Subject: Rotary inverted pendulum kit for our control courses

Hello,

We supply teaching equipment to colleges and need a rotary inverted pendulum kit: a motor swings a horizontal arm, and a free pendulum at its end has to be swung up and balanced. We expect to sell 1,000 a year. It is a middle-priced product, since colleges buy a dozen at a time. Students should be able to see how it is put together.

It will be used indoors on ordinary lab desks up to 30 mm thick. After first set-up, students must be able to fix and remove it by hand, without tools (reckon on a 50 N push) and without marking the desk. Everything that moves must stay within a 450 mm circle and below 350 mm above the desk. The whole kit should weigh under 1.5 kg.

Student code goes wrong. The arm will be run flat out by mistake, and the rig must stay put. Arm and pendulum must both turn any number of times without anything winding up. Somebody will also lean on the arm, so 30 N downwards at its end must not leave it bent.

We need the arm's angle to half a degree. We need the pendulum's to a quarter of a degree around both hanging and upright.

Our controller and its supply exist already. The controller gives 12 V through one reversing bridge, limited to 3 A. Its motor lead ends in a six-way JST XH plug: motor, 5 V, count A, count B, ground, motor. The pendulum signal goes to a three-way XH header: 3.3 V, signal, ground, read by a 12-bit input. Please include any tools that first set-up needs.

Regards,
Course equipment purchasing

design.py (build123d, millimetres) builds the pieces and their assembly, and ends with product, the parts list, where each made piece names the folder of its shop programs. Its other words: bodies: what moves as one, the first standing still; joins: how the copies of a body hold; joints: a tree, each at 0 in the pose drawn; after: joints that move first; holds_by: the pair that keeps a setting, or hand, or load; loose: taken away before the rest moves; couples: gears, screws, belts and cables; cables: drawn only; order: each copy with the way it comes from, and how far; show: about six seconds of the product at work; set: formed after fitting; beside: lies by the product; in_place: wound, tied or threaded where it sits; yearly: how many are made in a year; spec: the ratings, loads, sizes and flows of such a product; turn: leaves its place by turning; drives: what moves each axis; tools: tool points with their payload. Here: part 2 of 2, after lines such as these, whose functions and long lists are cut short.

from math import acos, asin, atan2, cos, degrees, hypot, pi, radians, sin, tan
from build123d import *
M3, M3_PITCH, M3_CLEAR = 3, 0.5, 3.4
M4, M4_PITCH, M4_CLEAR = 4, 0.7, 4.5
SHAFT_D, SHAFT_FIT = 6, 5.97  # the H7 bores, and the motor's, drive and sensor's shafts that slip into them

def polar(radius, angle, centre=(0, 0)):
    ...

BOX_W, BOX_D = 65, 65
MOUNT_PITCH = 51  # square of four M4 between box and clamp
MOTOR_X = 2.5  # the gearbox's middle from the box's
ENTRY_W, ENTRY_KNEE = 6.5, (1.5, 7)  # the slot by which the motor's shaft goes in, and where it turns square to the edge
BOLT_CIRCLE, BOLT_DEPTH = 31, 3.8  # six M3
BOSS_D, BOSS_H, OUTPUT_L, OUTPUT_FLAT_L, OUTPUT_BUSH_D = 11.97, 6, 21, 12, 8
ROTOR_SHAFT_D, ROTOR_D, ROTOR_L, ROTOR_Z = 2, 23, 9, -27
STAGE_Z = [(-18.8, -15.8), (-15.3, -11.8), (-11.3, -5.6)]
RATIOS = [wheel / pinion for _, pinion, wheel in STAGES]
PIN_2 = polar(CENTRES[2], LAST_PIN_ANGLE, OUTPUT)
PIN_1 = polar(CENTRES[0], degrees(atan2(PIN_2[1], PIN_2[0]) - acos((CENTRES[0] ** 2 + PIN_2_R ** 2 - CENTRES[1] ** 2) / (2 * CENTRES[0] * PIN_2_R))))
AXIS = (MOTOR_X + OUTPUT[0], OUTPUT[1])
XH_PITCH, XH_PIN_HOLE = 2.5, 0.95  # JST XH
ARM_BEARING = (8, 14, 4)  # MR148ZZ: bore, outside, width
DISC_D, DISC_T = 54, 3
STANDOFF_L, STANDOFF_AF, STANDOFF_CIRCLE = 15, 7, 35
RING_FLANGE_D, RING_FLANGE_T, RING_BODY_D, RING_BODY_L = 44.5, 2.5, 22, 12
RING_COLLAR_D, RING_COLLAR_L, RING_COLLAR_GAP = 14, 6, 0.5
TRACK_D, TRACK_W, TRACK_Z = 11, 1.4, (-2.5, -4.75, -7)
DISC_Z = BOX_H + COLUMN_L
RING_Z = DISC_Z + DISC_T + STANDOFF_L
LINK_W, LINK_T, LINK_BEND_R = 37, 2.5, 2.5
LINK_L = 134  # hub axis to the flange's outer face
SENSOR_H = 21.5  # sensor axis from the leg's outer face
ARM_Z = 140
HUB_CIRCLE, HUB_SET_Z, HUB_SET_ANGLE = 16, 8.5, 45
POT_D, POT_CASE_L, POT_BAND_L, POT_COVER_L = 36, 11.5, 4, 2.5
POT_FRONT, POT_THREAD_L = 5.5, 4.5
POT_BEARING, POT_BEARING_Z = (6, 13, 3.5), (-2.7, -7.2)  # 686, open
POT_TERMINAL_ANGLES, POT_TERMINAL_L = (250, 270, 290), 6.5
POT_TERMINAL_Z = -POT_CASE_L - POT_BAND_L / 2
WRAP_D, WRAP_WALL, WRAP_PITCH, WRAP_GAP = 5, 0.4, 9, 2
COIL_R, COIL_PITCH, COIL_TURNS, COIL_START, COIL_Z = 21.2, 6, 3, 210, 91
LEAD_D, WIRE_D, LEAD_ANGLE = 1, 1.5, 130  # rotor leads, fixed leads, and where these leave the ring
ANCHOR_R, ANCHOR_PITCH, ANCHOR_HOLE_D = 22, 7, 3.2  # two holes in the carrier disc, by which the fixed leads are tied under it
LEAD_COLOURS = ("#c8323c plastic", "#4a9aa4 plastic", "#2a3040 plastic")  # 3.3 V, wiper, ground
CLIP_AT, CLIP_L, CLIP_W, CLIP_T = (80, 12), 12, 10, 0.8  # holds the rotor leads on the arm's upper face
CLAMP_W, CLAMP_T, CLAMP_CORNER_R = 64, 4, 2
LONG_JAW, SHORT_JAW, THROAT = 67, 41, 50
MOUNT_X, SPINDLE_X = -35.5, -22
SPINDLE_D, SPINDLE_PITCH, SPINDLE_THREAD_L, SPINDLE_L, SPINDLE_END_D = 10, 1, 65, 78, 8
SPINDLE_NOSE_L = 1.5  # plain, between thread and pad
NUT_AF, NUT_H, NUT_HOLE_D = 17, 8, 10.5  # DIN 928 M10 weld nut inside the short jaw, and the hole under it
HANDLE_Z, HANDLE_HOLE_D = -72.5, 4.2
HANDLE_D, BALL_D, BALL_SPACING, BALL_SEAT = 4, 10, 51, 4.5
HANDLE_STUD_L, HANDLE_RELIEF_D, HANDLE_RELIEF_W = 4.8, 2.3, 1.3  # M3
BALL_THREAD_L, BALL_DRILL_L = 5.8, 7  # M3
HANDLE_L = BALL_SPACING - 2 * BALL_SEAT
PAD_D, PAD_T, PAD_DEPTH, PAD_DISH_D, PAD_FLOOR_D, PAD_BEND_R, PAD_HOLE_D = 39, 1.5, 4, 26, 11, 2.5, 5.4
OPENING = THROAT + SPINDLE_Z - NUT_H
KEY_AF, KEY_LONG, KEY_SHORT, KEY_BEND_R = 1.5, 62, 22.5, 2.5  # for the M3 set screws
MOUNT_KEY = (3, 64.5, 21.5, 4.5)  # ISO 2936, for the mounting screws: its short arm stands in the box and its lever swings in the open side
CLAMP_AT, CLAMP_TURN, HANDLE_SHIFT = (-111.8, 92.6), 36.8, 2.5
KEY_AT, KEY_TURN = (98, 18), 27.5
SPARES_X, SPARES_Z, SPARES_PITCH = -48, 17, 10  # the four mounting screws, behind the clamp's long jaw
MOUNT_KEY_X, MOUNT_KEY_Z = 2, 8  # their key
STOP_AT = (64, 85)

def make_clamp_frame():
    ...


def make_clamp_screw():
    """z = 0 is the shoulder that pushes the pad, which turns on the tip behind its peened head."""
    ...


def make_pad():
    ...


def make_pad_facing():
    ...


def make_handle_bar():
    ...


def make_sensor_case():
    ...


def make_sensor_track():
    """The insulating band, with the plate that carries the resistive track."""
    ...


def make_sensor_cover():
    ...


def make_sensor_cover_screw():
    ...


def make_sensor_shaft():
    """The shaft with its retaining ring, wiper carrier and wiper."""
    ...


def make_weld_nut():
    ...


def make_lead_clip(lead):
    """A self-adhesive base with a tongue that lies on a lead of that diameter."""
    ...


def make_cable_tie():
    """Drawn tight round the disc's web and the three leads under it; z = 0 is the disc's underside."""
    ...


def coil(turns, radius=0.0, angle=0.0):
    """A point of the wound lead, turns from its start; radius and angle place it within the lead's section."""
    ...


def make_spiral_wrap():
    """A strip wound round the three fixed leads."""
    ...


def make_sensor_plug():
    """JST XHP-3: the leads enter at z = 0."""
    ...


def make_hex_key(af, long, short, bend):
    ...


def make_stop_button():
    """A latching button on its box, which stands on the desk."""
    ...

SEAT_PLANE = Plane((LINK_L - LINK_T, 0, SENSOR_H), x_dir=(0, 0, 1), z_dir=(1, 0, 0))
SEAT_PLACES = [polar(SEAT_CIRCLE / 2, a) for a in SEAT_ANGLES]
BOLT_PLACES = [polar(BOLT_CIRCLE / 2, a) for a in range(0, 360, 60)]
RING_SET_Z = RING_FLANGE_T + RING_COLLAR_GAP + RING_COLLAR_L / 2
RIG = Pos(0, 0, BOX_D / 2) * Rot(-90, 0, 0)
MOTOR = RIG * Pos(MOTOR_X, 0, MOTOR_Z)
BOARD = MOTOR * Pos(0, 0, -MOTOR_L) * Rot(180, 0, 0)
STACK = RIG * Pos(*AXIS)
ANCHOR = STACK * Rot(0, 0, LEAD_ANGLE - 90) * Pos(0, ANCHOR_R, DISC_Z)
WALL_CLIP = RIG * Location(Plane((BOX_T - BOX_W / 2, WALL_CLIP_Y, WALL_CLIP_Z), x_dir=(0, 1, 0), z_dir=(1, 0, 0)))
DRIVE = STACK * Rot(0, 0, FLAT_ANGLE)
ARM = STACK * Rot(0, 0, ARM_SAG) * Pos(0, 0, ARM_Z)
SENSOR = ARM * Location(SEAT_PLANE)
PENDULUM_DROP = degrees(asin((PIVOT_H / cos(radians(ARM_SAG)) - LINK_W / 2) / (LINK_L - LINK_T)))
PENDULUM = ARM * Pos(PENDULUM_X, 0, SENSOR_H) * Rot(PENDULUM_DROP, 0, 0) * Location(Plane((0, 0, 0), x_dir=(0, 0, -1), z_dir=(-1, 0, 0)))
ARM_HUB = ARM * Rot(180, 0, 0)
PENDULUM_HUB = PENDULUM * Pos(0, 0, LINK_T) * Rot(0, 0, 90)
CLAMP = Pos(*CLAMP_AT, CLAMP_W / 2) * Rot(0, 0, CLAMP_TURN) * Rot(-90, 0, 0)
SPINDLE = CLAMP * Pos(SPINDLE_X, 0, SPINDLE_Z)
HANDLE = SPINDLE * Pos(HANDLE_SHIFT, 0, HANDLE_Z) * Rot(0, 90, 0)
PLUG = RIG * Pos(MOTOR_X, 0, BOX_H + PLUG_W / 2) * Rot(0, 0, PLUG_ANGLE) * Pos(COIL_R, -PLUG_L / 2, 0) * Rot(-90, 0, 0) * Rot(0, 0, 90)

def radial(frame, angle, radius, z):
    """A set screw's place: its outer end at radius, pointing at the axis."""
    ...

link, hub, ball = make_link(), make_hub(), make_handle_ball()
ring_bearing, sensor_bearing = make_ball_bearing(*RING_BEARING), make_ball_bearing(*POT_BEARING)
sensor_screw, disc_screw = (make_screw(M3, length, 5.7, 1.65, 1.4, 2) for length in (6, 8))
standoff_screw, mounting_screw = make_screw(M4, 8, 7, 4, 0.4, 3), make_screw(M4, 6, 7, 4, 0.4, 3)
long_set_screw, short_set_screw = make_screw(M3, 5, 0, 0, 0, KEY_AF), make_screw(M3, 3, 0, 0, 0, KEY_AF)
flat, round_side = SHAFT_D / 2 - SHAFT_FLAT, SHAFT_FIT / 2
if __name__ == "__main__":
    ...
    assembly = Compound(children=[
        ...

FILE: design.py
        *[radial(PENDULUM_HUB, HUB_SET_ANGLE + a, round_side + 5, HUB_SET_Z) * long_set_screw for a in (0, 180)],  # Hub set screw
        SENSOR * make_sensor_case(),  # Sensor case-1
        SENSOR * make_sensor_track(),  # Sensor track-1
        SENSOR * make_sensor_cover(),  # Sensor cover-1
        SENSOR * make_sensor_cover_screw(),  # Sensor cover screw-1
        *[SENSOR * Pos(0, 0, z) * sensor_bearing for z in POT_BEARING_Z],  # Sensor bearing
        SENSOR * make_sensor_shaft(),  # Sensor shaft-1
        *[SENSOR * Pos(x, y, LINK_T) * sensor_screw for x, y in SEAT_PLACES],  # Sensor screw
        ARM * Pos(*CLIP_AT, LINK_T) * make_lead_clip(LEAD_D),  # Lead clip-1
        ANCHOR * make_cable_tie(),  # Cable tie-1
        WALL_CLIP * make_lead_clip(WRAP_D),  # Wall clip-1
        RIG * make_spiral_wrap(),  # Spiral wrap-1
        PLUG * make_sensor_plug(),  # Sensor plug-1
        CLAMP * make_clamp_frame(),  # Clamp frame-1
        CLAMP * Pos(SPINDLE_X, 0, -THROAT) * make_weld_nut(),  # Weld nut-1
        SPINDLE * make_clamp_screw(),  # Clamp screw-1
        SPINDLE * make_pad(),  # Pad-1
        SPINDLE * Pos(0, 0, PAD_T + PAD_DEPTH) * make_pad_facing(),  # Pad facing-1
        HANDLE * make_handle_bar(),  # Handle bar-1
        *[HANDLE * Rot(a, 0, 0) * Pos(0, 0, HANDLE_L / 2) * ball for a in (0, 180)],  # Handle ball
        Pos(*KEY_AT, KEY_AF / 2) * Rot(0, 0, KEY_TURN) * make_hex_key(KEY_AF, KEY_LONG, KEY_SHORT, KEY_BEND_R),  # Hex key-1
        CLAMP * Pos(MOUNT_KEY_X, (CLAMP_W - MOUNT_KEY[0]) / 2, MOUNT_KEY_Z) * Rot(90, 0, 0) * make_hex_key(*MOUNT_KEY),  # Mounting key-1
        *[CLAMP * Pos(SPARES_X + k * SPARES_PITCH, CLAMP_W / 2 - 4, SPARES_Z) * Rot(-90, 0, 0) * mounting_screw for k in range(4)],  # Mounting screw
        Pos(*STOP_AT, 0) * make_stop_button(),  # Stop button-1
    ])


def at(frame, x=0, y=0, z=0):
    return [round(v, 3) for v in (frame * Pos(x, y, z)).position]


def way(frame, x=0, y=0, z=1):
    return [round(v, 5) for v in (frame * Pos(x, y, z)).position - frame.position]


def copies(name, *numbers):
    return [f"{name}-{n}" for n in numbers]


def tapped(d, pitch, start, end, male=False):
    return {"male": male, "d": d, "pitch": pitch, "from": list(start), "to": list(end)}


def part_of(unit, material, finish, grams, **more):
    return {"bought": unit, "material": material, "finish": finish, "grams": grams, **more}


def put(names, frame, direction=(0, 0, 1), travel=20):
    return {"put": names, "from": way(frame, *direction), "travel": travel}


def rotor_lead(k):
    """From the slip ring's collar round the arm's edge and along its upper face to a terminal of the sensor."""
    side, top, collar = LINK_W / 2, LINK_T + CLIP_T + LEAD_D / 2, RING_Z + RING_SET_Z + RING_COLLAR_L / 2 - ARM_Z
    terminal = Rot(0, 0, POT_TERMINAL_ANGLES[k]) * Pos(POT_D / 2 + POT_TERMINAL_L / 2, 0, POT_TERMINAL_Z - 0.6)
    tip, shift = (Location(SEAT_PLANE) * terminal).position, (k - 1) * 1.1 * LEAD_D
    route = [((*polar(RING_COLLAR_D / 2 - 0.3, 40 + 10 * (k - 1)), collar - 1), (1, 0.8, 0)), ((20 - shift, side - 3 + shift, collar + 5), (1, 0.6, 0.6)), ((34, side + 2 + shift, -2), (1, 0.05, 0.5)),
             ((50, side + 1 + shift, top + 0.5), (1, -0.2, 0.1)), *[((CLIP_AT[0] + end * CLIP_L / 2, CLIP_AT[1] + shift, top), (1, 0, 0)) for end in (-1, 1)],
             ((tip.X - 14, side + shift / 2, (top + tip.Z) / 2), (1, 0.3, 0.9)), (tuple(tip), (1, 0, 0.2))]
    return [["arm", at(ARM, *point), way(ARM, *direction)] for point, direction in route]


def fixed_lead(k):
    """From the slip ring's body in a slack loop round the carrier disc's rim, through the tie under it and the spiral wrap to the plug."""
    shift, rim, under = (k - 1) * 1.05 * WIRE_D, DISC_D / 2 - ANCHOR_R, -WIRE_D / 2
    loop = [((0, RING_BODY_D / 2 - 0.3 - ANCHOR_R, RING_Z + TRACK_Z[k] - DISC_Z), (0, 1, 0)), ((shift, rim - 1, under + 8 * WIRE_D), (0, 1, -0.2)), ((shift, rim + 3.3 * WIRE_D, under + 4 * WIRE_D), (0, 0, -1)),
            ((shift, rim - 1, under), (0, -1, 0)), ((shift, 0, under), (0, -1, 0))]
    route = [((*polar(COIL_R + 0.4 - shift / 2, COIL_START - 20, (MOTOR_X, 0)), COIL_Z + 0.5 + shift / 2), (*polar(1, COIL_START + 70), -0.2))]
    strand = lambda turns: Vector(coil(turns, 0.6 * WIRE_D, 120 * k + 100 * turns))
    route += [(tuple(strand(n / 8)), tuple((strand(n / 8 + 0.01) - strand(n / 8)).normalized())) for n in range(8 * COIL_TURNS + 1)]
    end = [(((k - 1) * XH_PITCH, 0, 0.3), (0, 0, 1))]
    return [["base", at(frame, *point), way(frame, *direction)] for frame, points in ((ANCHOR, loop), (RIG, route), (PLUG, end)) for point, direction in points]


GEARMOTOR = "gear motor 37 mm with 40:1 spur gearbox, 12 V, 275 rpm, 0.13 N m, rear shaft"
RING = "through-bore slip ring 22 mm, bore 6, 3 x 2 A, 600 rpm"
POT = "WDD35D4 conductive-plastic potentiometer, 5k, 345 degrees, two ball bearings"
BEARING = "ball bearing MR148ZZ, 8 x 14 x 4"
WHITE = "white paint"
ORANGE = "#e8901e paint"
GEARMOTOR_PARTS = ["Gearbox housing-1", "Gearbox plate-1", "Output bush-1", "Output shaft-1", "First cluster gear-1", "Second cluster gear-1", "Motor can-1", *copies("Field magnet", 1, 2),
                   "Motor end cap-1", *copies("Motor bush", 1, 2), *copies("Motor brush", 1, 2), "Armature-1", "Armature winding-1"]
RING_PARTS = ["Slip ring housing-1", *copies("Slip ring bearing", 1, 2), *copies("Slip ring brush", 1, 2, 3), "Slip ring rotor-1", *copies("Contact ring", 1, 2, 3)]
POT_PARTS = ["Sensor case-1", "Sensor track-1", "Sensor cover-1", "Sensor cover screw-1", *copies("Sensor bearing", 1, 2), "Sensor shaft-1"]
BEARING_PARTS = ["Arm bearing outer ring-1", "Arm bearing inner ring-1"]
LOOSE_PARTS = ["Hex key-1", "Mounting key-1", *copies("Mounting screw", 1, 2, 3, 4), "Stop button-1"]
UPRIGHT = {"set up.slide": BOX_D, "set up.turn": 90}
HANGING = -round(PENDULUM_DROP, 1)
HANDLE_TRAVEL = BALL_SPACING / 2 - (BALL_D + SPINDLE_END_D) / 2

product = {
    "name": "Rotary inverted pendulum kit",
    "yearly": 1000,
    "pieces": {
        "Motor box": {"folder": "motor_box", "material": "steel DC01", "finish": WHITE},
        "Arm": {"folder": "link", "material": "aluminium 5052-H32", "finish": WHITE},
        "Pendulum": {"folder": "link", "material": "aluminium 5052-H32", "finish": WHITE},
        "Hub": {"folder": "hub", "material": "free-cutting steel 11SMnPb30", "finish": "nickel"},
        "Drive shaft": {"folder": "drive_shaft", "material": "free-cutting steel 11SMnPb30", "finish": "blackened steel"},
        "Bearing column": {"folder": "bearing_column", "material": "aluminium 6061-T6", "finish": "black anodised"},
        "Carrier disc": {"folder": "carrier_disc", "material": "aluminium 5052-H32", "finish": "black anodised"},
        "Encoder board": {"folder": "encoder_board", "material": "FR4", "finish": "#1f6b3c plastic"},
        "Clamp frame": {"folder": "clamp_frame", "material": "structural steel S355", "finish": WHITE},  # the cold-forming grade S355MC, which takes the tight bends
        "Clamp screw": {"folder": "clamp_screw", "material": "mild steel S235", "finish": "nickel", "set": True,
                        "threads": [tapped(SPINDLE_D, SPINDLE_PITCH, (0, 0, -SPINDLE_NOSE_L), (0, 0, -SPINDLE_THREAD_L), male=True)]},
        "Pad": {"folder": "pad", "material": "steel DC01", "finish": "nickel"},
        "Pad facing": {"folder": "pad_facing", "material": "rubber NBR", "finish": "black rubber"},
        "Handle bar": {"folder": "handle_bar", "material": "steel C45", "finish": "nickel",
                       "threads": [tapped(M3, M3_PITCH, (0, 0, s * (HANDLE_L / 2 + HANDLE_RELIEF_W)), (0, 0, s * (HANDLE_L / 2 + HANDLE_STUD_L)), male=True) for s in (1, -1)]},
        "Handle ball": {"folder": "handle_ball", "material": "free-cutting steel 11SMnPb30", "finish": "nickel", "threads": [tapped(M3, M3_PITCH, (0, 0, 0), (0, 0, BALL_THREAD_L))]},
        "Gearbox housing": part_of(GEARMOTOR, "zinc", "#8b8d88 paint", 45, threads=[tapped(M3, M3_PITCH, (x, y, 0), (x, y, -BOLT_DEPTH)) for x, y in BOLT_PLACES]),
        "Gearbox plate": part_of(GEARMOTOR, "steel", "blackened steel", 19),
        "Output bush": part_of(GEARMOTOR, "bronze", "bronze", 2),
        "Output shaft": part_of(GEARMOTOR, "steel", "steel", 18.5),
        "First cluster gear": part_of(GEARMOTOR, "steel", "steel", 4),
        "Second cluster gear": part_of(GEARMOTOR, "steel", "steel", 6),
        "Motor can": part_of(GEARMOTOR, "steel", "zinc steel", 21),
        "Field magnet": part_of(GEARMOTOR, "ferrite", "dark grey plastic", 7),
        "Motor end cap": part_of(GEARMOTOR, "PA6-GF30", "black plastic", 3),
        "Motor bush": part_of(GEARMOTOR, "bronze", "bronze", 0.3),
        "Motor brush": part_of(GEARMOTOR, "copper", "tin", 0.2),
        "Armature": part_of(GEARMOTOR, "steel", "steel", 14.5),
        "Armature winding": part_of(GEARMOTOR, "copper", "copper", 11),
        "Encoder magnet": part_of("push-on encoder disc of rubber-bonded ferrite 14.5 x 4 for a 2 mm shaft, 26 poles", "ferrite", "#403d3c plastic", 2.4),
        "Motor socket": part_of("JST S6B-XH-A socket, 6 ways, 3 A", "PA6", "white plastic", 0.8),
        "Motor fuse": part_of("self-resetting fuse, size 1812, holds 1.1 A, trips at 2.2 A, 16 V", "FR4", "black plastic", 0.05),
        "Slip ring housing": part_of(RING, "ABS", "black plastic", 5.5),
        "Slip ring bearing": part_of(RING, "steel", "steel", 1.4),
        "Slip ring brush": part_of(RING, "beryllium copper", "gold", 0.05),
        "Slip ring rotor": part_of(RING, "PBT-GF30", "black plastic", 2.3, threads=[tapped(M3, M3_PITCH, (RING_COLLAR_D / 2, 0, RING_SET_Z), (SHAFT_D / 2, 0, RING_SET_Z))]),
        "Contact ring": part_of(RING, "brass", "gold", 0.2),
        "Sensor case": part_of(POT, "aluminium", ORANGE, 20, threads=[tapped(M3, M3_PITCH, (x, y, 0), (x, y, -POT_THREAD_L)) for x, y in SEAT_PLACES]),
        "Sensor track": part_of(POT, "PBT-GF30", "#a9a9ad plastic", 5),
        "Sensor cover": part_of(POT, "aluminium", ORANGE, 8),
        "Sensor cover screw": part_of(POT, "steel", "steel", 0.08),
        "Sensor bearing": part_of(POT, "steel", "steel", 1.9),
        "Sensor shaft": part_of(POT, "stainless steel", "steel", 8),
        "Arm bearing outer ring": part_of(BEARING, "steel", "steel", 1.4),
        "Arm bearing inner ring": part_of(BEARING, "steel", "steel", 0.6),
        "Standoff": part_of("brass spacer M4 x 15, tapped through, 7 across flats", "brass", "brass", 3.8,
                            threads=[tapped(M4, M4_PITCH, (0, 0, 0), (0, 0, STANDOFF_L))]),
        "Spiral wrap": part_of("spiral cable wrap 4 mm, natural polyethylene", "PE", "clear", 2.1, flexible=True),
        "Sensor plug": part_of("JST XHP-3 plug, 3 ways", "PA6", "white plastic", 0.3),
        "Lead clip": part_of("self-adhesive wire clip 12 x 10", "PA6", "white plastic", 0.2),
        "Wall clip": part_of("self-adhesive cable clip 12 x 10 for 5 mm", "PA6", "white plastic", 0.2),
        "Cable tie": part_of("cable tie 2.5 x 100, nylon, 80 N", "PA6", "black plastic", 0.2, flexible=True),
        "Weld nut": part_of("square weld nut DIN 928 M10 x 1", "steel", WHITE, 13, threads=[tapped(SPINDLE_D, SPINDLE_PITCH, (0, 0, 0), (0, 0, NUT_H))]),
        "Hex key": part_of("hex key 1.5 mm, long pattern", "steel", "nickel", 1.3),
        "Mounting key": part_of("hex key ISO 2936 3 mm", "steel", "nickel", 5.1),
        "Stop button": part_of("latching stop button in a 50 mm box, opening contact for 12 V DC 5 A, with six-way XH socket and 1 m lead to a six-way XH plug", "ABS", "#c8323c plastic", 80),
        "Motor screw": {"bought": "ISO4762 M3x40"},  # through column and box, 3 into the gearbox
        "Disc screw": {"bought": "ISO7380 M3x8"},
        "Standoff screw": {"bought": "ISO4762 M4x8", "finish": "nickel"},
        "Slip ring screw": part_of("nylon pan head shoulder screw 5 x 3, thread M4 x 7, cross recess", "nylon", "white plastic", 0.3, threads=[tapped(M4, M4_PITCH, (0, 0, 0), (0, 0, -7), male=True)]),
        "Hub screw": {"bought": "ISO4762 M3x5", "finish": "blackened steel"},  # five turns in the link, its tip just through
        "Sensor screw": {"bought": "ISO7380 M3x6", "finish": "nickel"},
        "Hub set screw": {"bought": "ISO4026 M3x5", "finish": "nickel"},
        "Shaft set screw": {"bought": "ISO4026 M3x3"},
        "Mounting screw": {"bought": "ISO4762 M4x6", "finish": "nickel"},
    },
    "bodies": {
        "clamp": ["Clamp frame-1", "Weld nut-1"],
        "base": ["Motor box-1", "Gearbox housing-1", "Gearbox plate-1", "Output bush-1", "Motor can-1", *copies("Field magnet", 1, 2), "Motor end cap-1", *copies("Motor bush", 1, 2), *copies("Motor brush", 1, 2),
                 "Encoder board-1", "Motor socket-1", "Motor fuse-1", "Bearing column-1", "Arm bearing outer ring-1", "Carrier disc-1", "Slip ring housing-1", *copies("Slip ring bearing", 1, 2),
                 "Cable tie-1", "Wall clip-1", "Spiral wrap-1", "Sensor plug-1",
                 *[copy for name in ("Motor screw", "Disc screw", "Standoff", "Standoff screw", "Slip ring screw", "Slip ring brush") for copy in copies(name, 1, 2, 3)]],
        "arm": ["Output shaft-1", "Drive shaft-1", "Arm bearing inner ring-1", *copies("Shaft set screw", 1, 2, 3), "Slip ring rotor-1", *copies("Contact ring", 1, 2, 3), "Arm-1", "Hub-1",
                *copies("Hub screw", 1, 2, 3, 4), *copies("Hub set screw", 1, 2), *POT_PARTS[:-1], *copies("Sensor screw", 1, 2, 3), "Lead clip-1"],
        "pendulum": ["Sensor shaft-1", "Pendulum-1", "Hub-2", *copies("Hub screw", 5, 6, 7, 8), *copies("Hub set screw", 3, 4)],
        "second cluster": ["Second cluster gear-1"],
        "first cluster": ["First cluster gear-1"],
        "rotor": ["Armature-1", "Armature winding-1", "Encoder magnet-1"],
        "clamp screw": ["Clamp screw-1"],
        "pad": ["Pad-1", "Pad facing-1"],
        "handle": ["Handle bar-1", *copies("Handle ball", 1, 2)],
    },
    # The rig's steel screws and the handle's balls also take medium threadlocker
    "joins": [
        ["Encoder board-1", "Motor brush-1", "solder"], ["Encoder board-1", "Motor brush-2", "solder"], ["Motor socket-1", "Encoder board-1", "solder"], ["Motor fuse-1", "Encoder board-1", "solder"],
        ["Encoder magnet-1", "Armature-1", "press"], ["Pad facing-1", "Pad-1", "glue"], ["Lead clip-1", "Arm-1", "glue"], ["Wall clip-1", "Motor box-1", "glue"],
        ["Arm bearing outer ring-1", "Bearing column-1", "press"], ["Cable tie-1", "Carrier disc-1", "tie"],
        ["Weld nut-1", "Clamp frame-1", "weld"],  # projection weld; the screw's thrust presses the nut onto the jaw
    ],
    "joints": [
        {"name": "set up", "type": "turn-slide", "on": "clamp", "moves": "base", "at": [0, 0, 0], "axis": [0, 0, 1], "about": [1, 0, 0], "loose": True, "range": {"slide": [0, BOX_D], "turn": [0, 90]}},
        {"name": "arm", "type": "hinge", "on": "base", "moves": "arm", "at": at(STACK, z=DISC_Z - ARM_BEARING[2] / 2), "axis": way(STACK), "after": UPRIGHT},
        # Undriven: the pendulum swings freely on the sensor's bearings, moved by its weight and the arm's acceleration
        {"name": "pendulum", "type": "hinge", "on": "arm", "moves": "pendulum", "at": at(SENSOR), "axis": way(SENSOR), "holds_by": "load", "after": UPRIGHT},
        {"name": "second cluster", "type": "hinge", "on": "base", "moves": "second cluster", "at": at(MOTOR, *PIN_2, STAGE_Z[1][1]), "axis": way(MOTOR)},
        {"name": "first cluster", "type": "hinge", "on": "base", "moves": "first cluster", "at": at(MOTOR, *PIN_1, STAGE_Z[0][1]), "axis": way(MOTOR)},
        {"name": "rotor", "type": "hinge", "on": "base", "moves": "rotor", "at": at(MOTOR, z=ROTOR_Z), "axis": way(MOTOR)},
        {"name": "clamp screw", "type": "screw", "on": "clamp", "moves": "clamp screw", "at": at(CLAMP, SPINDLE_X, 0, -THROAT), "axis": way(CLAMP), "pitch": SPINDLE_PITCH, "range": [-360 * OPENING / SPINDLE_PITCH, 0]},
        {"name": "pad", "type": "hinge", "on": "clamp screw", "moves": "pad", "at": at(SPINDLE), "axis": way(SPINDLE)},
        {"name": "handle", "type": "slide", "on": "clamp screw", "moves": "handle", "at": at(SPINDLE, z=HANDLE_Z), "axis": way(HANDLE), "range": [-HANDLE_TRAVEL - HANDLE_SHIFT, HANDLE_TRAVEL - HANDLE_SHIFT], "holds_by": "hand"},
    ],
    "couples": [
        {"follows": "second cluster", "drive": "arm", "ratio": -RATIOS[2], "between": ["Second cluster gear-1", "Output shaft-1"]},
        {"follows": "first cluster", "drive": "second cluster", "ratio": -RATIOS[1], "between": ["First cluster gear-1", "Second cluster gear-1"]},
        {"follows": "rotor", "drive": "first cluster", "ratio": -RATIOS[0], "between": ["Armature-1", "First cluster gear-1"]},
    ],
    "drives": [{"joint": "arm", "by": ["Motor can-1", "Armature-1"], "rated": 0.13, "peak": 0.6, "speed": 1650, "brake": False}],
    "tools": [{"on": "Pendulum-1", "at": at(PENDULUM, LINK_L, 0, SENSOR_H), "payload_kg": 0}],
    "beside": LOOSE_PARTS,
    # Supply rails, all from the kit's separate controller, whose current-limited 12 V 4 A adapter, power switch and H-bridge are left out:
    #   12 V PWM, 0.36 A rated, 3 A at stall: H-bridge through the stop button to pins 1 and 6 of the motor socket, on through the encoder board's fuse and 1.6 mm tracks to the motor's tabs
    #     The gearmotor has no cut-out of its own: the bridge must chop at the socket's 3 A, also when it reverses, and the controller cut the drive after 1 s of stall (9 K in the winding)
    #   5 V, 15 mA: pins 2 and 5 of the motor socket to the two Hall latches; their channels A and B return on pins 3 and 4 to a timer's encoder inputs
    #   3.3 V, 0.7 mA: sensor plug, fixed leads, slip ring and rotor leads to the ends of the sensor's track; the wiper returns the same way to a 12-bit input
    # There is no brake or fan: the stop button, or the controller's switch, cuts the drive.
    # In use the sensor lead is unwound: the tie takes its pull, and it runs down the box's open side, through the wall clip and along the desk, 25 under the pendulum's tip.
    "cables": [
        *[{"d": LEAD_D, "finish": colour, "through": rotor_lead(k)} for k, colour in enumerate(LEAD_COLOURS)],
        *[{"d": WIRE_D, "finish": colour, "through": fixed_lead(k)} for k, colour in enumerate(LEAD_COLOURS)],
    ],
    "order": [
        {"put": ["Motor box-1"]},
        put(["Wall clip-1"], WALL_CLIP),
        {"group": "gearmotor", "steps": [
            {"put": GEARMOTOR_PARTS},
            {"group": "encoder", "steps": [{"put": ["Encoder board-1"]}, put(["Motor fuse-1"], BOARD), put(["Motor socket-1"], BOARD)]},
            put(["@encoder"], BOARD),
            put(["Encoder magnet-1"], BOARD)]},
        {"put": ["@gearmotor"], "path": [way(RIG, 0, 0, -BOSS_H - 0.15), way(RIG, ENTRY_KNEE[0] - AXIS[0], ENTRY_KNEE[1] - AXIS[1], 0), way(RIG, 0, BOX_D, 0)]},
        put(["Drive shaft-1"], RIG, travel=30),
        put(copies("Shaft set screw", 1, 2), DRIVE, (1, 0, 0)),
        {"group": "column", "steps": [{"put": ["Bearing column-1"]}, put(BEARING_PARTS, RIG)]},
        put(["@column"], RIG, travel=90),
        put(copies("Motor screw", 1, 2, 3), RIG, travel=50),
        {"group": "carrier", "steps": [{"put": ["Carrier disc-1"]}, put(copies("Standoff screw", 1, 2, 3), RIG, (0, 0, -1)), put(copies("Standoff", 1, 2, 3), RIG)]},
        put(["@carrier"], RIG, travel=60),
        put(copies("Disc screw", 1, 2, 3), RIG),
        put(RING_PARTS, RIG, travel=50),
        put(copies("Slip ring screw", 1, 2, 3), RIG),
        put(["Shaft set screw-3"], DRIVE, (1, 0, 0)),
        {"group": "arm", "steps": [
            {"put": ["Arm-1"]}, put(["Hub-1"], ARM_HUB), put(copies("Hub screw", 1, 2, 3, 4), ARM_HUB),
            put(POT_PARTS, SENSOR, (0, 0, -1), 30), put(copies("Sensor screw", 1, 2, 3), SENSOR), put(["Lead clip-1"], ARM)]},
        put(["@arm"], RIG, travel=30),
        put(["Hub set screw-1"], ARM_HUB, (*polar(1, HUB_SET_ANGLE), 0)),
        put(["Hub set screw-2"], ARM_HUB, (*polar(-1, HUB_SET_ANGLE), 0)),
        {"group": "pendulum", "steps": [{"put": ["Pendulum-1"]}, put(["Hub-2"], PENDULUM_HUB), put(copies("Hub screw", 5, 6, 7, 8), PENDULUM_HUB)]},
        put(["@pendulum"], SENSOR, travel=50),
        put(["Hub set screw-3"], PENDULUM_HUB, (*polar(1, HUB_SET_ANGLE), 0)),
        put(["Hub set screw-4"], PENDULUM_HUB, (*polar(-1, HUB_SET_ANGLE), 0)),
        {"put": ["Cable tie-1"], "in_place": "tied"},
        {"put": ["Spiral wrap-1"], "in_place": "wound"},
        put(["Sensor plug-1"], RIG, (0, -1, 0)),
        {"group": "clamp", "steps": [
            {"put": ["Clamp frame-1"]}, put(["Weld nut-1"], CLAMP, (-1, 0, 0), 70),
            {"group": "pad", "steps": [{"put": ["Pad-1"]}, put(["Pad facing-1"], CLAMP)]},
            {"put": ["@pad"], "path": [way(CLAMP, 0, 0, -10), way(CLAMP, -70, 0, 0)]},
            # The screw is run shut through the pad and stood in a sleeve. Its tip is peened orbitally through the long jaw, to a depth stop that leaves the pad free.
            put(["Clamp screw-1"], CLAMP, (0, 0, -1), 60),
            put(["Handle bar-1"], HANDLE, travel=50), put(["Handle ball-1"], HANDLE), put(["Handle ball-2"], HANDLE, (0, 0, -1))]},
        {"put": ["@clamp"], "from": [0, 0, 1], "travel": 80},
        {"put": LOOSE_PARTS, "from": [0, 0, 1], "travel": 20},
    ],
    # On its feet alone it would tip: in use the four mounting screws hold it on the clamp's long jaw, and the clamp on a desk up to 34 mm thick
    "show": [
        {"move": {"set up.slide": BOX_D, "set up.turn": 45}, "seconds": 0.4},
        {"move": {"set up.slide": 0, "set up.turn": 90, "pendulum": HANGING}, "seconds": 0.4},
        *[{"move": {"arm": arm, "pendulum": HANGING + swing}, "seconds": seconds} for arm, swing, seconds in
          [(-35, 35, 0.35), (5, -70, 0.4), (-50, 115, 0.5), (0, -186, 0.7), (-20, -175, 0.35), (-8, -182, 0.3), (-14, -180, 0.3)]],
        {"move": {"arm": -374, "pendulum": HANGING - 180}, "seconds": 2.2},
        {"move": {"arm": -366, "pendulum": HANGING - 181}, "seconds": 0.3},
    ],
    "spec": {"grams": 1200, "volts": 12, "mates": [["Motor box-1", f"holes {MOUNT_PITCH}"], ["Clamp frame-1", f"holes {MOUNT_PITCH}"], ["Motor box-1", f"PCD {BOLT_CIRCLE}"]],
             # 50 N on a ball of the handle, slid right out, and the thrust that it gives
             "loads": [{"joint": "clamp screw", "newton_metres": 2.1}, {"on": "Clamp frame-1", "newtons": 1100, "way": way(CLAMP), "at": at(CLAMP, SPINDLE_X)}]},
}
